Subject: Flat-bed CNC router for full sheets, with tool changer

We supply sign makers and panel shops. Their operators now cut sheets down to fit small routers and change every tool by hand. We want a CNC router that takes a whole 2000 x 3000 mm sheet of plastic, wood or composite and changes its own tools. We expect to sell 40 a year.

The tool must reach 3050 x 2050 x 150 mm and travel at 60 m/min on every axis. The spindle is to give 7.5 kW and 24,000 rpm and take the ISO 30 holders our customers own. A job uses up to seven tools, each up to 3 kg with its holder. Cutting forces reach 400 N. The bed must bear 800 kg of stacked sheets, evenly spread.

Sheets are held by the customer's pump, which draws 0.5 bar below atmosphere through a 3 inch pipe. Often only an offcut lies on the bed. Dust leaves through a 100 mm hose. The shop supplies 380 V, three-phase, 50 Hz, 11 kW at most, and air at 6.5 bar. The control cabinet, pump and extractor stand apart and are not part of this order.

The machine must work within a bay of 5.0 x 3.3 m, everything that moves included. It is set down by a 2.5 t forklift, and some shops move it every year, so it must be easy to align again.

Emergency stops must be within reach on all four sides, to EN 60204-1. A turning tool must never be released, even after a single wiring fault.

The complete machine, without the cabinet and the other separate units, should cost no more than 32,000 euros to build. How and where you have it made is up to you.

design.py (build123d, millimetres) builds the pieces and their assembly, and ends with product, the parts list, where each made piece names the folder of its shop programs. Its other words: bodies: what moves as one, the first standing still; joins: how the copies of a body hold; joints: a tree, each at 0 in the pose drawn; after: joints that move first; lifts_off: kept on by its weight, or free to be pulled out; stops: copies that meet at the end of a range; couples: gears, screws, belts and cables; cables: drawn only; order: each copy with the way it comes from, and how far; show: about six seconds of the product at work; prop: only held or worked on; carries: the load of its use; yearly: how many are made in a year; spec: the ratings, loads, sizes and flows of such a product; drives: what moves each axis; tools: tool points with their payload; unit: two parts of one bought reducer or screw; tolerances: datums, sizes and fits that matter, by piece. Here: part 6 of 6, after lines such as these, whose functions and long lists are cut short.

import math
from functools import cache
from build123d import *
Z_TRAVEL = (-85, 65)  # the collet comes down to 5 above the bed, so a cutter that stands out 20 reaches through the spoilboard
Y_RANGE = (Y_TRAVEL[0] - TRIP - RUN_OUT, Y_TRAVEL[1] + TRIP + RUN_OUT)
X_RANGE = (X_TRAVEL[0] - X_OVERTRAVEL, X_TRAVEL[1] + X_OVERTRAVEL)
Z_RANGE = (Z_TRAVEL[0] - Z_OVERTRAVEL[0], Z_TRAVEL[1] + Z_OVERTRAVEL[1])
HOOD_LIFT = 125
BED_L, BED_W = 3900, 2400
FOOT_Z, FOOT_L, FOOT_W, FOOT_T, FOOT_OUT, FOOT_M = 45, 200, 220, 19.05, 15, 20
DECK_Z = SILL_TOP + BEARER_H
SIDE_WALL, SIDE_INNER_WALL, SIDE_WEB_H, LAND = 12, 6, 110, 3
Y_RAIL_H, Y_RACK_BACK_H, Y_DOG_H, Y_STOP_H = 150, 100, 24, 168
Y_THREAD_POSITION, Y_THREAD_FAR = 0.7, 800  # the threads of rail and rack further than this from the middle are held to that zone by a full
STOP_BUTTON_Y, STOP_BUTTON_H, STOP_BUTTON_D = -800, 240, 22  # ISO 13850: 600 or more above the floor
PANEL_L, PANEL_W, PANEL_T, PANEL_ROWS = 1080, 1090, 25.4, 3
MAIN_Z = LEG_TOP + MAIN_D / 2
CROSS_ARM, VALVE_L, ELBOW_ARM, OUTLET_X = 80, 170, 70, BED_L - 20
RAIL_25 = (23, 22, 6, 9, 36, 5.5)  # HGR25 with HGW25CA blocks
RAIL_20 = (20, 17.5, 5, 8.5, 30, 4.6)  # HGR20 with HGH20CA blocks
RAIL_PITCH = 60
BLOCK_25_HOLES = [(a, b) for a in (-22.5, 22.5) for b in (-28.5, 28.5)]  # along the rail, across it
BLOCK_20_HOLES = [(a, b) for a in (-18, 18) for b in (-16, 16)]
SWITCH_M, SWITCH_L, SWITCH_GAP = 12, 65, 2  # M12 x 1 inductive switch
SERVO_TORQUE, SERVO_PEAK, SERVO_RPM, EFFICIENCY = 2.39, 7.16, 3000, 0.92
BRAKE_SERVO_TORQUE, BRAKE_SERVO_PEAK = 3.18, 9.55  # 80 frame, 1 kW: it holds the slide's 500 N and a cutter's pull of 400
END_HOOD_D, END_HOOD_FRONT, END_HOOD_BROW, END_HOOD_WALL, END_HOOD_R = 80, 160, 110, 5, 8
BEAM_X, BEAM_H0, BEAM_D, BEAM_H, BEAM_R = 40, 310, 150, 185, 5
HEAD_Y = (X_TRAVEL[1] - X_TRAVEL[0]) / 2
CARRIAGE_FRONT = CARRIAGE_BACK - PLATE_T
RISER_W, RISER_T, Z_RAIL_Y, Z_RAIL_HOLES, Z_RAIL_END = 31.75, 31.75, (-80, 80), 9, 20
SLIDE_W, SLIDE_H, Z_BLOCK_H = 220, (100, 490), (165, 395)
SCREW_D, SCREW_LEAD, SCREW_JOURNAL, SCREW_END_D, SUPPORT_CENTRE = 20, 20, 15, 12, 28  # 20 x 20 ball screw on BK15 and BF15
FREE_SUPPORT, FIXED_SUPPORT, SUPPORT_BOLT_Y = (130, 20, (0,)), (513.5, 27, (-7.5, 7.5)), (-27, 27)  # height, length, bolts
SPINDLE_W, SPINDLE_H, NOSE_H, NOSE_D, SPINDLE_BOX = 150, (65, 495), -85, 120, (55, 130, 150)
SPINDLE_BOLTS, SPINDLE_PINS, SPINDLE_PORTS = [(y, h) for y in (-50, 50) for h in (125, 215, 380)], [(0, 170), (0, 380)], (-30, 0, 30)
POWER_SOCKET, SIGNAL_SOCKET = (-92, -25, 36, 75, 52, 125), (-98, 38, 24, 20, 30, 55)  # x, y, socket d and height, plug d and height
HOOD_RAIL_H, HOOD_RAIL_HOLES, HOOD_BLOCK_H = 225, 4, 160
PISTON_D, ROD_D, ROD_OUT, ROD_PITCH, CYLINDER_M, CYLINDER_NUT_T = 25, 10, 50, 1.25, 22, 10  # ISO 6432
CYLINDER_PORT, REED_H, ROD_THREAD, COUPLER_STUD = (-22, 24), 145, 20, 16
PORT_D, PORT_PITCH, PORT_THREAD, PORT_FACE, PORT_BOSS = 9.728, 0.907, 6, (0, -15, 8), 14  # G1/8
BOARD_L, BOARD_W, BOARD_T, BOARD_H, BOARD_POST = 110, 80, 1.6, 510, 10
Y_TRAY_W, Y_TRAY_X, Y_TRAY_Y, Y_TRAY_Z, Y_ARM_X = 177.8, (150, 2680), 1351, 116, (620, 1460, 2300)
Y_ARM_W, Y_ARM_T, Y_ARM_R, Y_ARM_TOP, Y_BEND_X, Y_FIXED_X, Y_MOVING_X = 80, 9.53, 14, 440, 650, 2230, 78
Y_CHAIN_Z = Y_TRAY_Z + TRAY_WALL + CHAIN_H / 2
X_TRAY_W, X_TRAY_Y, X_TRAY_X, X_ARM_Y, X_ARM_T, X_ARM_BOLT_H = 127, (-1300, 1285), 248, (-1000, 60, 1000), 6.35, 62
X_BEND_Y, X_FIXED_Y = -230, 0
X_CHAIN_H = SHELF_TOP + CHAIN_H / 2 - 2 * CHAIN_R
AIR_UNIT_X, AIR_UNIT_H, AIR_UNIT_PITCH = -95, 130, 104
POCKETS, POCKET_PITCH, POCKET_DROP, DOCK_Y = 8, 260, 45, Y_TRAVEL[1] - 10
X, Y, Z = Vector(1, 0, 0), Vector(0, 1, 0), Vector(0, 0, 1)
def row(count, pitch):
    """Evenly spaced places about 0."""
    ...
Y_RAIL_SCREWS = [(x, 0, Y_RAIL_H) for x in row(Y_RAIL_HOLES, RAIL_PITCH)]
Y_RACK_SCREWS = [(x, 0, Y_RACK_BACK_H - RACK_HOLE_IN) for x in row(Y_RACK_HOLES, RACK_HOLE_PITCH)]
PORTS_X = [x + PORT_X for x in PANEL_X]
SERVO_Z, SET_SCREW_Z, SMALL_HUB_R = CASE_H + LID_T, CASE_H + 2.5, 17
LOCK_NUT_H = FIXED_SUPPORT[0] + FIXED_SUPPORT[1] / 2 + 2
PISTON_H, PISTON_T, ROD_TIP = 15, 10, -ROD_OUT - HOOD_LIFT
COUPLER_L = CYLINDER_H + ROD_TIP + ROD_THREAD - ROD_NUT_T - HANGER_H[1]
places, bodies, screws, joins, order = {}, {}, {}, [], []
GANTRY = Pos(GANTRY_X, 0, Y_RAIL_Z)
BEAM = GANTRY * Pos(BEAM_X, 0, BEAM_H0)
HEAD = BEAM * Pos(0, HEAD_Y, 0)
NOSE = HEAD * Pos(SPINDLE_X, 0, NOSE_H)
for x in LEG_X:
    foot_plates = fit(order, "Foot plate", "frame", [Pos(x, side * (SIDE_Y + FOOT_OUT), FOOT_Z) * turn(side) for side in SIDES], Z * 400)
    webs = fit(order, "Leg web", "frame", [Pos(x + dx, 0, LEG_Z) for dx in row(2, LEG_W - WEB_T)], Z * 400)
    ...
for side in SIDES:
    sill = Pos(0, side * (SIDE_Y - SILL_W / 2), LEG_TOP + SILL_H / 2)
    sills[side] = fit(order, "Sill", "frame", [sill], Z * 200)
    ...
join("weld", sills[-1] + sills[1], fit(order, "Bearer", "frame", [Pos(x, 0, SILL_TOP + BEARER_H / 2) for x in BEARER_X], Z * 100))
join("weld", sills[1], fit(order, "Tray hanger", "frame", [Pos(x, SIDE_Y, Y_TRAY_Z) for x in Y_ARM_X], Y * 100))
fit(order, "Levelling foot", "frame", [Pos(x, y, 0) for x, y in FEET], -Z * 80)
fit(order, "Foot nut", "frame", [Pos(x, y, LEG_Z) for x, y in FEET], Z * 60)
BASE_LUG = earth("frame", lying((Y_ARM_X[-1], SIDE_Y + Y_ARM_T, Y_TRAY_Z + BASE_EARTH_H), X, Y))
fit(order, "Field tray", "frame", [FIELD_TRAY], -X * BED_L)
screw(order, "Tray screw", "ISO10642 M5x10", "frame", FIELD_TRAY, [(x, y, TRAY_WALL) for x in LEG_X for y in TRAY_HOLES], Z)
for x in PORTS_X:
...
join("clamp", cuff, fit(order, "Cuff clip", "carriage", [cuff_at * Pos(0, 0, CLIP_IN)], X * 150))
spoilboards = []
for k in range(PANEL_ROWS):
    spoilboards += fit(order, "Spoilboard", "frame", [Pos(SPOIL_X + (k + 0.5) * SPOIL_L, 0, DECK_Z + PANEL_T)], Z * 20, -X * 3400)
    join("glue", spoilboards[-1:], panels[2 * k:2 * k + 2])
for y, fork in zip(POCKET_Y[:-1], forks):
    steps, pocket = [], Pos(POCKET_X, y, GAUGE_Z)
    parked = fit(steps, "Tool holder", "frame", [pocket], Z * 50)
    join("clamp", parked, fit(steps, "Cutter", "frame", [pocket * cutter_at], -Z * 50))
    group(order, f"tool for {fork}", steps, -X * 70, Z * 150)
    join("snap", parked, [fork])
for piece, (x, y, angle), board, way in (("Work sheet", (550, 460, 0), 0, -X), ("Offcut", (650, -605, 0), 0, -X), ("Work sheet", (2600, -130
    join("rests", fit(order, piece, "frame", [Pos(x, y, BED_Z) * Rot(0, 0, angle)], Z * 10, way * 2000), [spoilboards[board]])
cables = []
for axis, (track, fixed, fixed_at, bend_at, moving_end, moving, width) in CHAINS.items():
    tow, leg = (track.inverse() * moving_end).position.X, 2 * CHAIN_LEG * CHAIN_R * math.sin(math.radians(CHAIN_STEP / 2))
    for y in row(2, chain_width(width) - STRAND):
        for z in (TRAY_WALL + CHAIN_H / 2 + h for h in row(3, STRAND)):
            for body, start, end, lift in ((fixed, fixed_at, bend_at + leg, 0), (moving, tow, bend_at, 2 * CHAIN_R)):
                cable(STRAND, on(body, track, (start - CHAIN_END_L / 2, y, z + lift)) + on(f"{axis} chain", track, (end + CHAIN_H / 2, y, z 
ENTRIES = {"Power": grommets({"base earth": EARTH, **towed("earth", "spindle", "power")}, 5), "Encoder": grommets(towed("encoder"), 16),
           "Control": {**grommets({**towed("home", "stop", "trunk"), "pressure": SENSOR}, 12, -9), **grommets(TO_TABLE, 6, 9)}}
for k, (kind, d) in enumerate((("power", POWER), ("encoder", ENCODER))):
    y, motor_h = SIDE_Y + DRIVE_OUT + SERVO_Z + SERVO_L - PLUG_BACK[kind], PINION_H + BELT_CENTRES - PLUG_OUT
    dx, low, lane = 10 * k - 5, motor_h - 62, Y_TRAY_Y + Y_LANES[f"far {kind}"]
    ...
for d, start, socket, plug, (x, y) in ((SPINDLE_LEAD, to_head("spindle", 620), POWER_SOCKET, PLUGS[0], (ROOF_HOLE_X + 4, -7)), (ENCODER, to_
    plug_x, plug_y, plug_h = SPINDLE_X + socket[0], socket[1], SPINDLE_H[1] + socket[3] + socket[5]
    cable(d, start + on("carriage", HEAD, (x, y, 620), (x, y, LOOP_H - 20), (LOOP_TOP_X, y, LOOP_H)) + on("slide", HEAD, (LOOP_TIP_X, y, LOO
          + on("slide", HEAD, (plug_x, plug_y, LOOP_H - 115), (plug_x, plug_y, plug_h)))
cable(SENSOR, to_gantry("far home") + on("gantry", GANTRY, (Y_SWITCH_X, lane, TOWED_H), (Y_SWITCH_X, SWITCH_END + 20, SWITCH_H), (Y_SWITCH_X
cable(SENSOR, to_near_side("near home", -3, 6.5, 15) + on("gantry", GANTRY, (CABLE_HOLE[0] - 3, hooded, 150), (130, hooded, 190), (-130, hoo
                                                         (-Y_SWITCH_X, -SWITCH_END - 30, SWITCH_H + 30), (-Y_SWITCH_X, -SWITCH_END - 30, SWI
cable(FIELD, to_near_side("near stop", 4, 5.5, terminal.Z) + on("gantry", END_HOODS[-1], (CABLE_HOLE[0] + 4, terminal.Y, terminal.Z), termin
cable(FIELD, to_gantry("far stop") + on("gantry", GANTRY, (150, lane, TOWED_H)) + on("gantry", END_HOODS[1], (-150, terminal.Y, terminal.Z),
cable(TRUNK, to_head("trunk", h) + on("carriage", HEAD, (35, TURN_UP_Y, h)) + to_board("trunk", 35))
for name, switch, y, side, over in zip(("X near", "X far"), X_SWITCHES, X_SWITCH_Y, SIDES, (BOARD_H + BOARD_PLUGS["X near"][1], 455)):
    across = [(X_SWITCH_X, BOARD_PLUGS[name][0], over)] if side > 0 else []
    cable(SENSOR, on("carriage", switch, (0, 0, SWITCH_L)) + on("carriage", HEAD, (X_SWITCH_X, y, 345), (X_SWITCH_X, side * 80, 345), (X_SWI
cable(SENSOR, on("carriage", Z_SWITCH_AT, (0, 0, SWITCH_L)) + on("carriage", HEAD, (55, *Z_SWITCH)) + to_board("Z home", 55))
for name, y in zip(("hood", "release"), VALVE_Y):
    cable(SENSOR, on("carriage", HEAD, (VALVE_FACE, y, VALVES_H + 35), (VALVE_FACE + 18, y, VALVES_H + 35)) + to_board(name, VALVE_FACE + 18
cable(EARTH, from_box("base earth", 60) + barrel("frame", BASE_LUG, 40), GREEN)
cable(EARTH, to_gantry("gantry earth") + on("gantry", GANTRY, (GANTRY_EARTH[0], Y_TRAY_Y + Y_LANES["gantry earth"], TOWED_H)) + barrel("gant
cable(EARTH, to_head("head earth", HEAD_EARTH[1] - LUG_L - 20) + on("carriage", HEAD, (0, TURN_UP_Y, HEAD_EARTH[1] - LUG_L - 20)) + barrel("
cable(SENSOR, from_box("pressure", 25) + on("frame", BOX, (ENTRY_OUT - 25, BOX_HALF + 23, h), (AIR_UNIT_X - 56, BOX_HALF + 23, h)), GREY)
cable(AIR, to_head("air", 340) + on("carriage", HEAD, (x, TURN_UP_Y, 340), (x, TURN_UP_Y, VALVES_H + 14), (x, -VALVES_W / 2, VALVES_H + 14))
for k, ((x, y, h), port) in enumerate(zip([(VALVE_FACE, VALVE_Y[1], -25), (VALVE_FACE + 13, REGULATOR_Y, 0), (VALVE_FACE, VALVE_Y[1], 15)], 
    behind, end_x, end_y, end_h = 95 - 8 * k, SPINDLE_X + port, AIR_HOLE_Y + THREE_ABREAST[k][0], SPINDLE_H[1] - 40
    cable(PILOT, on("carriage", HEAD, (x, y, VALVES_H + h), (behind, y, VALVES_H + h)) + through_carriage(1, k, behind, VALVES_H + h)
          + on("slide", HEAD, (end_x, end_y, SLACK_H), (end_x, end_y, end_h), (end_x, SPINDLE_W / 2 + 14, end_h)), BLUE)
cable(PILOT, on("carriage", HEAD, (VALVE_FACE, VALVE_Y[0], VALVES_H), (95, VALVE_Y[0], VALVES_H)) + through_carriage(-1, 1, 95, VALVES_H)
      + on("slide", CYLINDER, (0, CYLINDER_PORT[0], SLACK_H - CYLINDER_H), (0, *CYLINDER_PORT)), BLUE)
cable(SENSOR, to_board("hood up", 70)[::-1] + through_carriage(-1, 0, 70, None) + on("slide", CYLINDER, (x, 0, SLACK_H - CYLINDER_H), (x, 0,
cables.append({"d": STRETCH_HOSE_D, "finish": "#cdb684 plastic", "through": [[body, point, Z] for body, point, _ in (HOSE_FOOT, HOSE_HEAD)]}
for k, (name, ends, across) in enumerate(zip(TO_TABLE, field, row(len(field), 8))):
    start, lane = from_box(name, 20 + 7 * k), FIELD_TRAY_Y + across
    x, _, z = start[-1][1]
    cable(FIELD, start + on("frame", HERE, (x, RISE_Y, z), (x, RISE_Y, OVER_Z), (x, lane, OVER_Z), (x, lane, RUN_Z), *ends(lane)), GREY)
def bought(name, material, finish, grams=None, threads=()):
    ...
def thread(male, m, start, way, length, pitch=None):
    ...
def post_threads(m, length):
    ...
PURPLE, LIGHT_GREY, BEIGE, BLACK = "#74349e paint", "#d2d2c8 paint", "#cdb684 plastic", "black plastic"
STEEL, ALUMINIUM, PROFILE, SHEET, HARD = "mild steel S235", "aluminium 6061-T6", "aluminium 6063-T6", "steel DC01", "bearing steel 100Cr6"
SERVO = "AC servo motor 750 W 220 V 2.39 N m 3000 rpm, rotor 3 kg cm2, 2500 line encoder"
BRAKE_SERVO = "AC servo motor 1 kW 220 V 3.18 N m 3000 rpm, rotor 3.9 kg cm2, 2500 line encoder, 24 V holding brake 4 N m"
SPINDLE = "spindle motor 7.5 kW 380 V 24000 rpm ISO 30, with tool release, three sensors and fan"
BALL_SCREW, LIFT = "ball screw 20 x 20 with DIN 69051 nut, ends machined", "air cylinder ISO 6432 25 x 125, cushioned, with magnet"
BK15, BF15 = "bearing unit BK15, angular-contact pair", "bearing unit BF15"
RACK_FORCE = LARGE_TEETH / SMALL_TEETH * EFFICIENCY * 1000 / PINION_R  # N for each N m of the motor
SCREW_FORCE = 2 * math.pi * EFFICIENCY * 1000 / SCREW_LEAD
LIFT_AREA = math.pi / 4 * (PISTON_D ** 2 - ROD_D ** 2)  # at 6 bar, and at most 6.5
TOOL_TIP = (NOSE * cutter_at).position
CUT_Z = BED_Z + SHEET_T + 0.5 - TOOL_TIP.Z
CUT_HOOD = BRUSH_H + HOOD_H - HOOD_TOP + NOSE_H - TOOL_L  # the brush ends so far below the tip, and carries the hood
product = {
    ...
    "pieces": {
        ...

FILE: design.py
        "Lock nut": bought("bearing lock nut M15 x 1 with set screw", "steel C45", "blackened steel", None, [thread(False, SCREW_JOURNAL, (0, 0, 0), Z, 8, 1)]),
        "End hood post": bought("hexagon spacer M6 x 75, male and female", STEEL, "zinc steel", None, post_threads(6, END_HOOD_D - END_HOOD_WALL)),
        "Board post": bought("hexagon spacer M3 x 10, male and female", "brass C360", "brass", None, post_threads(3, BOARD_POST)),
        "Levelling foot": bought("levelling foot M20, 120 pad, 20 kN", STEEL, "black paint", 1400, [thread(True, FOOT_M, (0, 0, 95), -Z, 57, 2.5)]),
        "Buffer": bought("rubber buffer 20 x 25 with M6 stud", "rubber NR", "black rubber", 16, [thread(True, 6, (0, 0, 0), -Z, 10)]),
        "Large buffer": bought("rubber buffer 40 x 30 with M8 stud", "rubber NR", "black rubber", 70, [thread(True, 8, (0, 0, 0), -Z, 12)]),
        "Shim pack": bought("slotted alignment shims 75 x 75, leaves of 0.05 to 2, made up to level", "stainless steel 304", "steel"),
        "Slot cover": bought("rubber cover strip for a 30 slot, 3240 long", "rubber EPDM", "black rubber"),
        "Window plug": bought("rubber blanking plug for a 25 hole", "rubber EPDM", "black rubber"),
        "Y rail": bought("profile rail HGR25 x 3780, hardened and ground", HARD, "steel", 12130),
        "X rail": bought("profile rail HGR20 x 2360, hardened and ground", HARD, "steel", 5200),
        "Z rail": bought("profile rail HGR20 x 520, hardened and ground", HARD, "steel", 1150),
        "Hood rail": bought("profile rail HGR20 x 220, hardened and ground", HARD, "steel", 490),
        "Y block": bought("linear guide block HGW25CA with wipers and grease nipple", HARD, "steel", 590, [thread(False, 8, (a, b, RAIL_25[4]), -Z, 14) for a, b in BLOCK_25_HOLES]),
        "Guide block": bought("linear guide block HGH20CA with wipers and grease nipple", HARD, "steel", 300, [thread(False, 5, (a, b, RAIL_20[4]), -Z, 7) for a, b in BLOCK_20_HOLES]),
        "Y rack": bought("gear rack module 2, 24 x 24 x 3707, hardened and ground", "steel C45", "steel"),
        "X rack": bought("gear rack module 2, 24 x 24 x 2199, hardened and ground", "steel C45", "steel"),
        "Servo": bought(SERVO, ALUMINIUM, "black paint", 2100),
        "Servo rotor": bought(SERVO, "steel C45", "steel", 800),
        "Brake servo": bought(BRAKE_SERVO, ALUMINIUM, "black paint", 3400),
        "Brake servo rotor": bought(BRAKE_SERVO, "steel C45", "steel", 1000),
        "Large pulley": bought("timing pulley HTD 5M, 110 teeth, 25 wide, one flange, bore 20 with keyway", ALUMINIUM, "aluminium"),
        "Small pulley": bought("timing pulley HTD 5M, 22 teeth, 25 wide, bore 19 with keyway", "steel C45", "blackened steel", None, [thread(False, 4, (SMALL_HUB_R, 0, SET_SCREW_Z), -X, 5)]),
        "Belt": bought("timing belt HTD 635-5M-25", "rubber CR", "black rubber", 60),
        "Ball screw": bought(BALL_SCREW, HARD, "steel", None, [thread(True, SCREW_JOURNAL, (0, 0, LOCK_NUT_H + 14), -Z, 16, 1)]),
        "Ball nut": bought(BALL_SCREW, HARD, "steel"),
        "Fixed support": bought(BK15, "steel C45", "blackened steel"),
        "Fixed support race": bought(BK15, HARD, "steel"),
        "Free support": bought(BF15, "steel C45", "blackened steel"),
        "Free support race": bought(BF15, HARD, "steel"),
        "Coupling": bought("backlash-free jaw coupling 40 x 66, clamp hubs 12 and 19 with keyways", ALUMINIUM, "aluminium"),
        "Home switch": bought("inductive switch M12, flush, 4 mm on all metals, 24 V PNP", "brass C360", "nickel", 30, [thread(True, SWITCH_M, (0, 0, 0), Z, SWITCH_L, 1)]),
        "Spindle": bought(SPINDLE, ALUMINIUM, "#b4b2a8 paint", 22000, [thread(False, 8, (SPINDLE_W / 2, y, h - NOSE_H), -X, 16) for y, h in SPINDLE_BOLTS]
                          + [thread(True, d, (x, y, SPINDLE_H[1] - NOSE_H + height), -Z, 14, 1.5) for x, y, d, height, *_ in (POWER_SOCKET, SIGNAL_SOCKET)]),
        "Spindle shaft": bought(SPINDLE, "alloy steel 42CrMo4", "steel", 5000),
        "Power plug": bought("circular plug, 9 poles, 600 V 25 A, keyed", ALUMINIUM, "black paint", 260, [thread(False, POWER_SOCKET[2], (0, 0, 0), -Z, 14, 1.5)]),
        "Signal plug": bought("circular plug, 22 poles, keyed", ALUMINIUM, "black paint", 70, [thread(False, SIGNAL_SOCKET[2], (0, 0, 0), -Z, 14, 1.5)]),
        "Tool holder": bought("tool holder ISO 30 (ISO 7388-1) with pull stud, ER32 collet and clamp nut", "alloy steel 42CrMo4", "steel", 620),
        "Cutter": bought("carbide router cutter 12 x 75", "tool steel O1", "steel"),
        "Tool setter": bought("tool length sensor 24 V", "stainless steel 304", "#7fa894 paint", 380),
        "Lift cylinder": bought(LIFT, "stainless steel 304", "#3c3a36 paint", 250, [thread(True, CYLINDER_M, (0, 0, 0), -Z, CYLINDER_M, 1.5), thread(False, PORT_D, PORT_FACE, Y, PORT_THREAD + 1, PORT_PITCH)]),
        "Flow control": bought("two-way flow control G1/8 for a 6 tube, with a lockable needle for each way", "brass C360", "nickel", 35, [thread(True, PORT_D, PORT_FACE, Y, PORT_THREAD, PORT_PITCH)]),
        "Lift rod": bought(LIFT, "steel C45", "chrome", 130, [thread(True, ROD_D, (0, 0, ROD_TIP), Z, ROD_THREAD + 2, ROD_PITCH)]),
        "Cylinder nut": bought("mounting nut M22 x 1.5 for an ISO 6432 cylinder", STEEL, "zinc steel", None, [thread(False, CYLINDER_M, (0, 0, 0), Z, CYLINDER_NUT_T, 1.5)]),
        "Rod coupler": bought("self-aligning rod coupler M10 x 1.25", STEEL, "zinc steel", 110,
                              [thread(True, ROD_D, (0, 0, 0), -Z, COUPLER_STUD, ROD_PITCH), thread(False, ROD_D, (0, 0, COUPLER_L), -Z, ROD_THREAD + 2, ROD_PITCH)]),
        "Hood switch": bought("magnetic cylinder switch 24 V PNP, with its band clip", "PA6", BLACK, 15),
        "Brush": bought("nylon strip brush, 80 high", "PA6", BLACK, 200),
        "Back brush": bought("nylon strip brush, 80 high, short", "PA6", BLACK, 120),
        "Hose end": bought("cuff of the polyurethane stretch hose 102", "TPU", BEIGE),
        "Duct wye": bought("PVC wye 3.5 inch with 3 inch branch", "PVC", BEIGE),
        "Duct bend": bought("PVC bend 3.5 inch", "PVC", BEIGE),
        "Inlet hose": bought("polyurethane spiral hose 76", "TPU", BEIGE, 170),
        "Hose clip": bought("worm-drive hose clip 70 to 90", "stainless steel 304", "steel"),
        "Cuff clip": bought("worm-drive hose clip 100 to 120", "stainless steel 304", "steel"),
        "Cable bush": bought("snap-in cable grommet for a 25 hole", "rubber EPDM", "black rubber"),
        "Conduit liner": bought("edge protecting end bush for rectangular tube 38.1 x 25.4", "rubber EPDM", "black rubber"),
        "Mast liner": bought("edge protecting end bush for rectangular tube 127 x 50.8", "rubber EPDM", "black rubber"),
        "Hose cuff": bought("rubber cuff for a 100 dust hose", "rubber EPDM", "black rubber"),
        "Vacuum cross": bought("PVC cross 3 x 2 inch", "PVC", "grey plastic"),
        "Vacuum plug": bought("PVC plug 3 inch", "PVC", "grey plastic"),
        "Vacuum elbow": bought("PVC elbow 2 inch", "PVC", "grey plastic"),
        "Zone valve": bought("PVC vacuum solenoid valve 2 inch with unions, 24 V 12 W", "PVC", "#31589c plastic", 1100),
        "Pipe strap": bought("pipe saddle 3 inch", "galvanised steel DX51D", "zinc steel"),
        "Valve block": bought("valve manifold, a 3/2 and a 5/2 solenoid valve 24 V 2 W with spring return, and seal air regulator", ALUMINIUM, "aluminium", 620),
        "Air unit": bought("air service unit, 5 and 0.1 micron filters, regulator and 24 V pressure switch, 6.5 bar", ALUMINIUM, "grey paint", 650, [thread(False, 5, (x, 0, 0), Y, 12) for x in row(2, AIR_UNIT_PITCH)]),
        **{f"{kind} connector": bought(f"heavy-duty connector Han 16 B, IP65 panel housing with {inserts} and earth", "aluminium A380", "grey paint", 240)
           for kind, inserts in (("Power", "modules of 3 x 40 A and 22 x 16 A, 400 V,"), ("Encoder", "insert 40 D, 40 x 10 A,"), ("Control", "insert 72 DD, 72 x 10 A,"))},
        **{f"{kind} entry": bought(f"cable entry frame size 24, IP54, with grommets and strain relief for {len(entry)} cables", "PA6", BLACK, 90) for kind, entry in ENTRIES.items()},
        "Box gasket": bought("self-adhesive closed-cell foam sheet, 3 thick and squeezed to 2", "foam", "black rubber"),
        "Stop station": bought("emergency stop station IP65, mushroom head, 2 NC, 24 V 2 A", "PA6", "#a01c14 plastic", 180),
        "Stop button": bought("emergency stop mushroom head, 22 mm", "PA6", "#a01c14 plastic", 30, [thread(True, STOP_BUTTON_D, (0, 0, 0), -Z, 22, 1.5)]),
        "Stop contacts": bought("contact block for the stop button, 2 NC, 24 V 2 A", "PA6", BLACK, 35, [thread(False, STOP_BUTTON_D, (0, 0, 0), -Z, 20, 1.5)]),
        "X chain end": bought("cable chain end bracket 38 x 116 with strain relief comb", "PA6-GF30", BLACK),
        "Y chain end": bought("cable chain end bracket 38 x 167 with strain relief comb", "PA6-GF30", BLACK),
        "X chain bend": bought("cable chain 38 x 116, radius 110", "PA6-GF30", BLACK),
        "Y chain bend": bought("cable chain 38 x 167, radius 110", "PA6-GF30", BLACK),
        "Work sheet": {**bought("PVC foam sheet 700 x 1200 x 3", "PVC", "#fff200 plastic", 1400), "prop": True},
        "Offcut": {**bought("PVC foam sheet 480 x 850 x 3", "PVC", "#fff200 plastic", 680), "prop": True},
    },
    "tolerances": {"Side member": {"general": "ISO 2768-mK", "datums": [(RAIL_PITCH / 2, 0, Y_RAIL_H), (RAIL_PITCH / 2, LAND / 2, Y_RAIL_H - RAIL_25[0] / 2), (-BED_L / 2, -SIDE_WALL / 2, Y_RAIL_H)],
                                   "features": [{"at": (x, -SIDE_WALL / 2, h), "position": Y_THREAD_POSITION} for x, _, h in Y_RAIL_SCREWS + Y_RACK_SCREWS if abs(x) > Y_THREAD_FAR]}},

    "bodies": bodies,
    "joins": joins,
    "joints": [
        {"name": "Y", "type": "slide", "on": "frame", "moves": "gantry", "at": GANTRY.position, "axis": X, "range": Y_RANGE, "after": {"hood": HOOD_LIFT, "Z": Z_TRAVEL[1]}},  # hood and tool lift to clear the rack
        {"name": "X", "type": "slide", "on": "gantry", "moves": "carriage", "at": (HEAD * Pos(0, 0, BEAM_H / 2)).position, "axis": Y, "range": X_RANGE},
        {"name": "Z", "type": "slide", "on": "carriage", "moves": "slide", "at": (HEAD * Pos(CARRIAGE_FRONT - RISER_T, 0, sum(Z_BLOCK_H) / 2)).position, "axis": Z, "range": Z_RANGE},
        {"name": "spindle", "type": "hinge", "on": "slide", "moves": "spindle", "at": NOSE.position, "axis": -Z},
        {"name": "hood", "type": "slide", "on": "slide", "moves": "hood", "at": (SLIDE_EDGE * Pos(0, -RAIL_20[1] / 2, HOOD_BLOCK_H)).position, "axis": Z, "range": [0, HOOD_LIFT]},
        {"name": "Z screw", "type": "hinge", "on": "carriage", "moves": "Z screw", "at": on_screw(FIXED_SUPPORT[0]).position, "axis": Z},
        *drive_joints,
        {"name": "Y chain", "type": "slide", "on": "frame", "moves": "Y chain", "at": (Y_BEND_X, Y_TRAY_Y, Y_CHAIN_Z), "axis": X, "range": [end / 2 for end in Y_RANGE], "lifts_off": True},
        {"name": "X chain", "type": "slide", "on": "gantry", "moves": "X chain", "at": (BEAM * Pos(X_TRAY_X, X_BEND_Y, X_CHAIN_H)).position, "axis": Y, "range": [end / 2 for end in X_RANGE], "lifts_off": True},
    ],
    "stops": [
        *[{"joint": "Y", "at": end, "between": [end_plates[-1][0], buffer]} for end, buffer in zip(Y_RANGE, y_buffers[-1])],
        *[{"joint": "X", "at": end, "between": [cover, buffer]} for end, cover, buffer in zip(X_RANGE, cover_sides, x_buffers)],
        *[{"joint": "Z", "at": end, "between": [slide[0], buffer]} for end, buffer in zip(Z_RANGE, z_buffers)],
        *[{"joint": "hood", "at": end, "between": cylinder} for end in (0, HOOD_LIFT)],
    ],
    "couples": [
        *drive_couples,
        {"follows": "Z screw", "drive": "Z", "ratio": -360 / SCREW_LEAD, "between": ball_screw, "unit": True},
        *[{"follows": f"{axis} chain", "drive": axis, "ratio": 0.5, "cable": True} for axis in CHAINS],
    ],
    "drives": [
        *[{"joint": axis, "by": servos[name], "rated": round(SERVO_TORQUE * RACK_FORCE), "peak": round(SERVO_PEAK * RACK_FORCE), "speed": 1000} for name, _, axis, *_ in DRIVES],
        {"joint": "Z", "by": servos["Z"], "rated": round(BRAKE_SERVO_TORQUE * SCREW_FORCE), "peak": round(BRAKE_SERVO_PEAK * SCREW_FORCE), "speed": SERVO_RPM * SCREW_LEAD / 60, "brake": True},
        {"joint": "spindle", "by": spindle, "rated": 6, "peak": 7.2, "speed": 24000 * 6},  # 6 N m up to 12000 rpm, and 7.5 kW from there on
        {"joint": "hood", "by": cylinder, "rated": round(0.6 * LIFT_AREA), "peak": round(0.65 * LIFT_AREA), "speed": 200},
    ],
    "tools": [{"on": holder[0], "at": TOOL_TIP, "payload_kg": 3}],
    # Rails, all from the cabinet through the base's three connectors (power 17 of 25 poles, encoders 36 of 40, control 57 of 72):
    #   380 V 3 ph 18 A from the 7.5 kW inverter -> 40 A module, cable 4 x 4 shielded (d 14), spindle's power plug pins 4, 6, 8, earth on 2
    #   220 V 3 ph from four servo drives with breakers and overload trips -> 16 A modules, a cable 4 x 1.5 shielded each (d 9):
    #     Y near, Y far and X motors 4.2 A, 12.6 A peak; Z motor 5.2 A, 15.6 A peak
    #   5 V 0.2 A from each servo drive -> that motor's encoder, twisted pairs (d 7)
    #   24 V 5 A from the cabinet's supply:
    #     Z brake, 0.4 A, by the Z drive's brake relay -> an extra pair in the Z motor's cable; it falls in without power
    #     interface board, 1 A fuse -> trunk cable 14 x 0.5 (d 10) to J1; from there the spindle's three sensors, thermal switch and fan (J2, d 7),
    #       both X switches, the Z switch and the hood switch (J3 to J6, d 4) to the controller's inputs, and the hood valve (J7, d 4), switched on its live side
    #     tool release valve (J8, d 4), switched on its live side: both its feed (STILL, 0.25 A fuse) and its return (RETURN) pass a force-guided contact of the cabinet's
    #       standstill monitor, which closes only with the inverter's torque off and the shaft at rest, so no single short or earth fault lets a turning tool go
    #     two Y switches (d 4), the air pressure switch (d 4) and the tool setter (d 5) -> the controller's inputs
    #       a Y switch or the Z switch brakes its axis at peak torque; one X switch on a dog holds X to 20 m/min, and both brake it
    #       Y enters the rack's zone only while the hood switch says up; the loss of that signal there, or low air, halts all axes and the spindle
    #     six zone valves, 0.5 A each -> the controller's relay outputs (d 5)
    #     four stop buttons (front, both gantry ends, rear), two NC channels each (d 5) -> safety relay with timed contacts, stop category 1 of EN 60204-1:
    #       the drives brake at peak torque (0.1 s) and the Z brake falls in; the inverter brakes the spindle's 7.6 kJ into its 3 kW resistor (4 s);
    #       the contactors of the drives drop after 0.5 s and that of the inverter after 6 s; without power each drive shorts its motor through a resistor
    #   Earth, 4 mm2 (d 4), from the power connector's first-mating contact -> a screw each on base, gantry and carriage; each motor has its earth core
    #   Air, 6.5 bar: service unit -> valve block (d 8) -> tool lock, tool release, seal air and the hood cylinder's rod side (d 6); without current the tool stays locked
    #     the flow control in the hood cylinder's port meters its air in and out, and is set to 200 mm/s each way
    "cables": cables,
    "order": order,
    "carries": [{"on": spoilboards, "newtons": 8000}],
    "show": [
        {"move": {"Y": -350, "X": -200, "spindle": 360}, "seconds": 0.6},
        {"move": {"Z": CUT_Z, "hood": CUT_HOOD, "spindle": 720}, "seconds": 0.4},
        {"move": {"X": -1900, "spindle": 2160}, "seconds": 1.2, "steady": True},
        {"move": {"Y": 1700, "spindle": 3600}, "seconds": 1.4, "steady": True},
        {"move": {"X": -900, "spindle": 4320}, "seconds": 0.7, "steady": True},
        {"move": {"Z": Z_TRAVEL[1], "hood": HOOD_LIFT, "spindle": 4680}, "seconds": 0.6},
        {"move": {"Y": DOCK_Y - 60, "X": POCKET_Y[-1] - HEAD_Y}, "seconds": 0.9},
        {"move": {"Z": -POCKET_DROP}, "seconds": 0.5},
    ],
    "spec": {"grams": 2107000, "size": [4100, 3000, 1800], "volts": 380, "watts": 11000,
             "flows": [{"of": "air", "bar": 0.5, "in": (PORTS_X[0], PANEL_W / 2, DECK_Z), "out": (OUTLET_X - 10, 0, MAIN_Z), "bore": 45}],  # 0.5 bar of vacuum, from a zone to the pump's hose
             "loads": [{"on": cutter[0], "newtons": 400, "way": X, "at": TOOL_TIP}]},
}
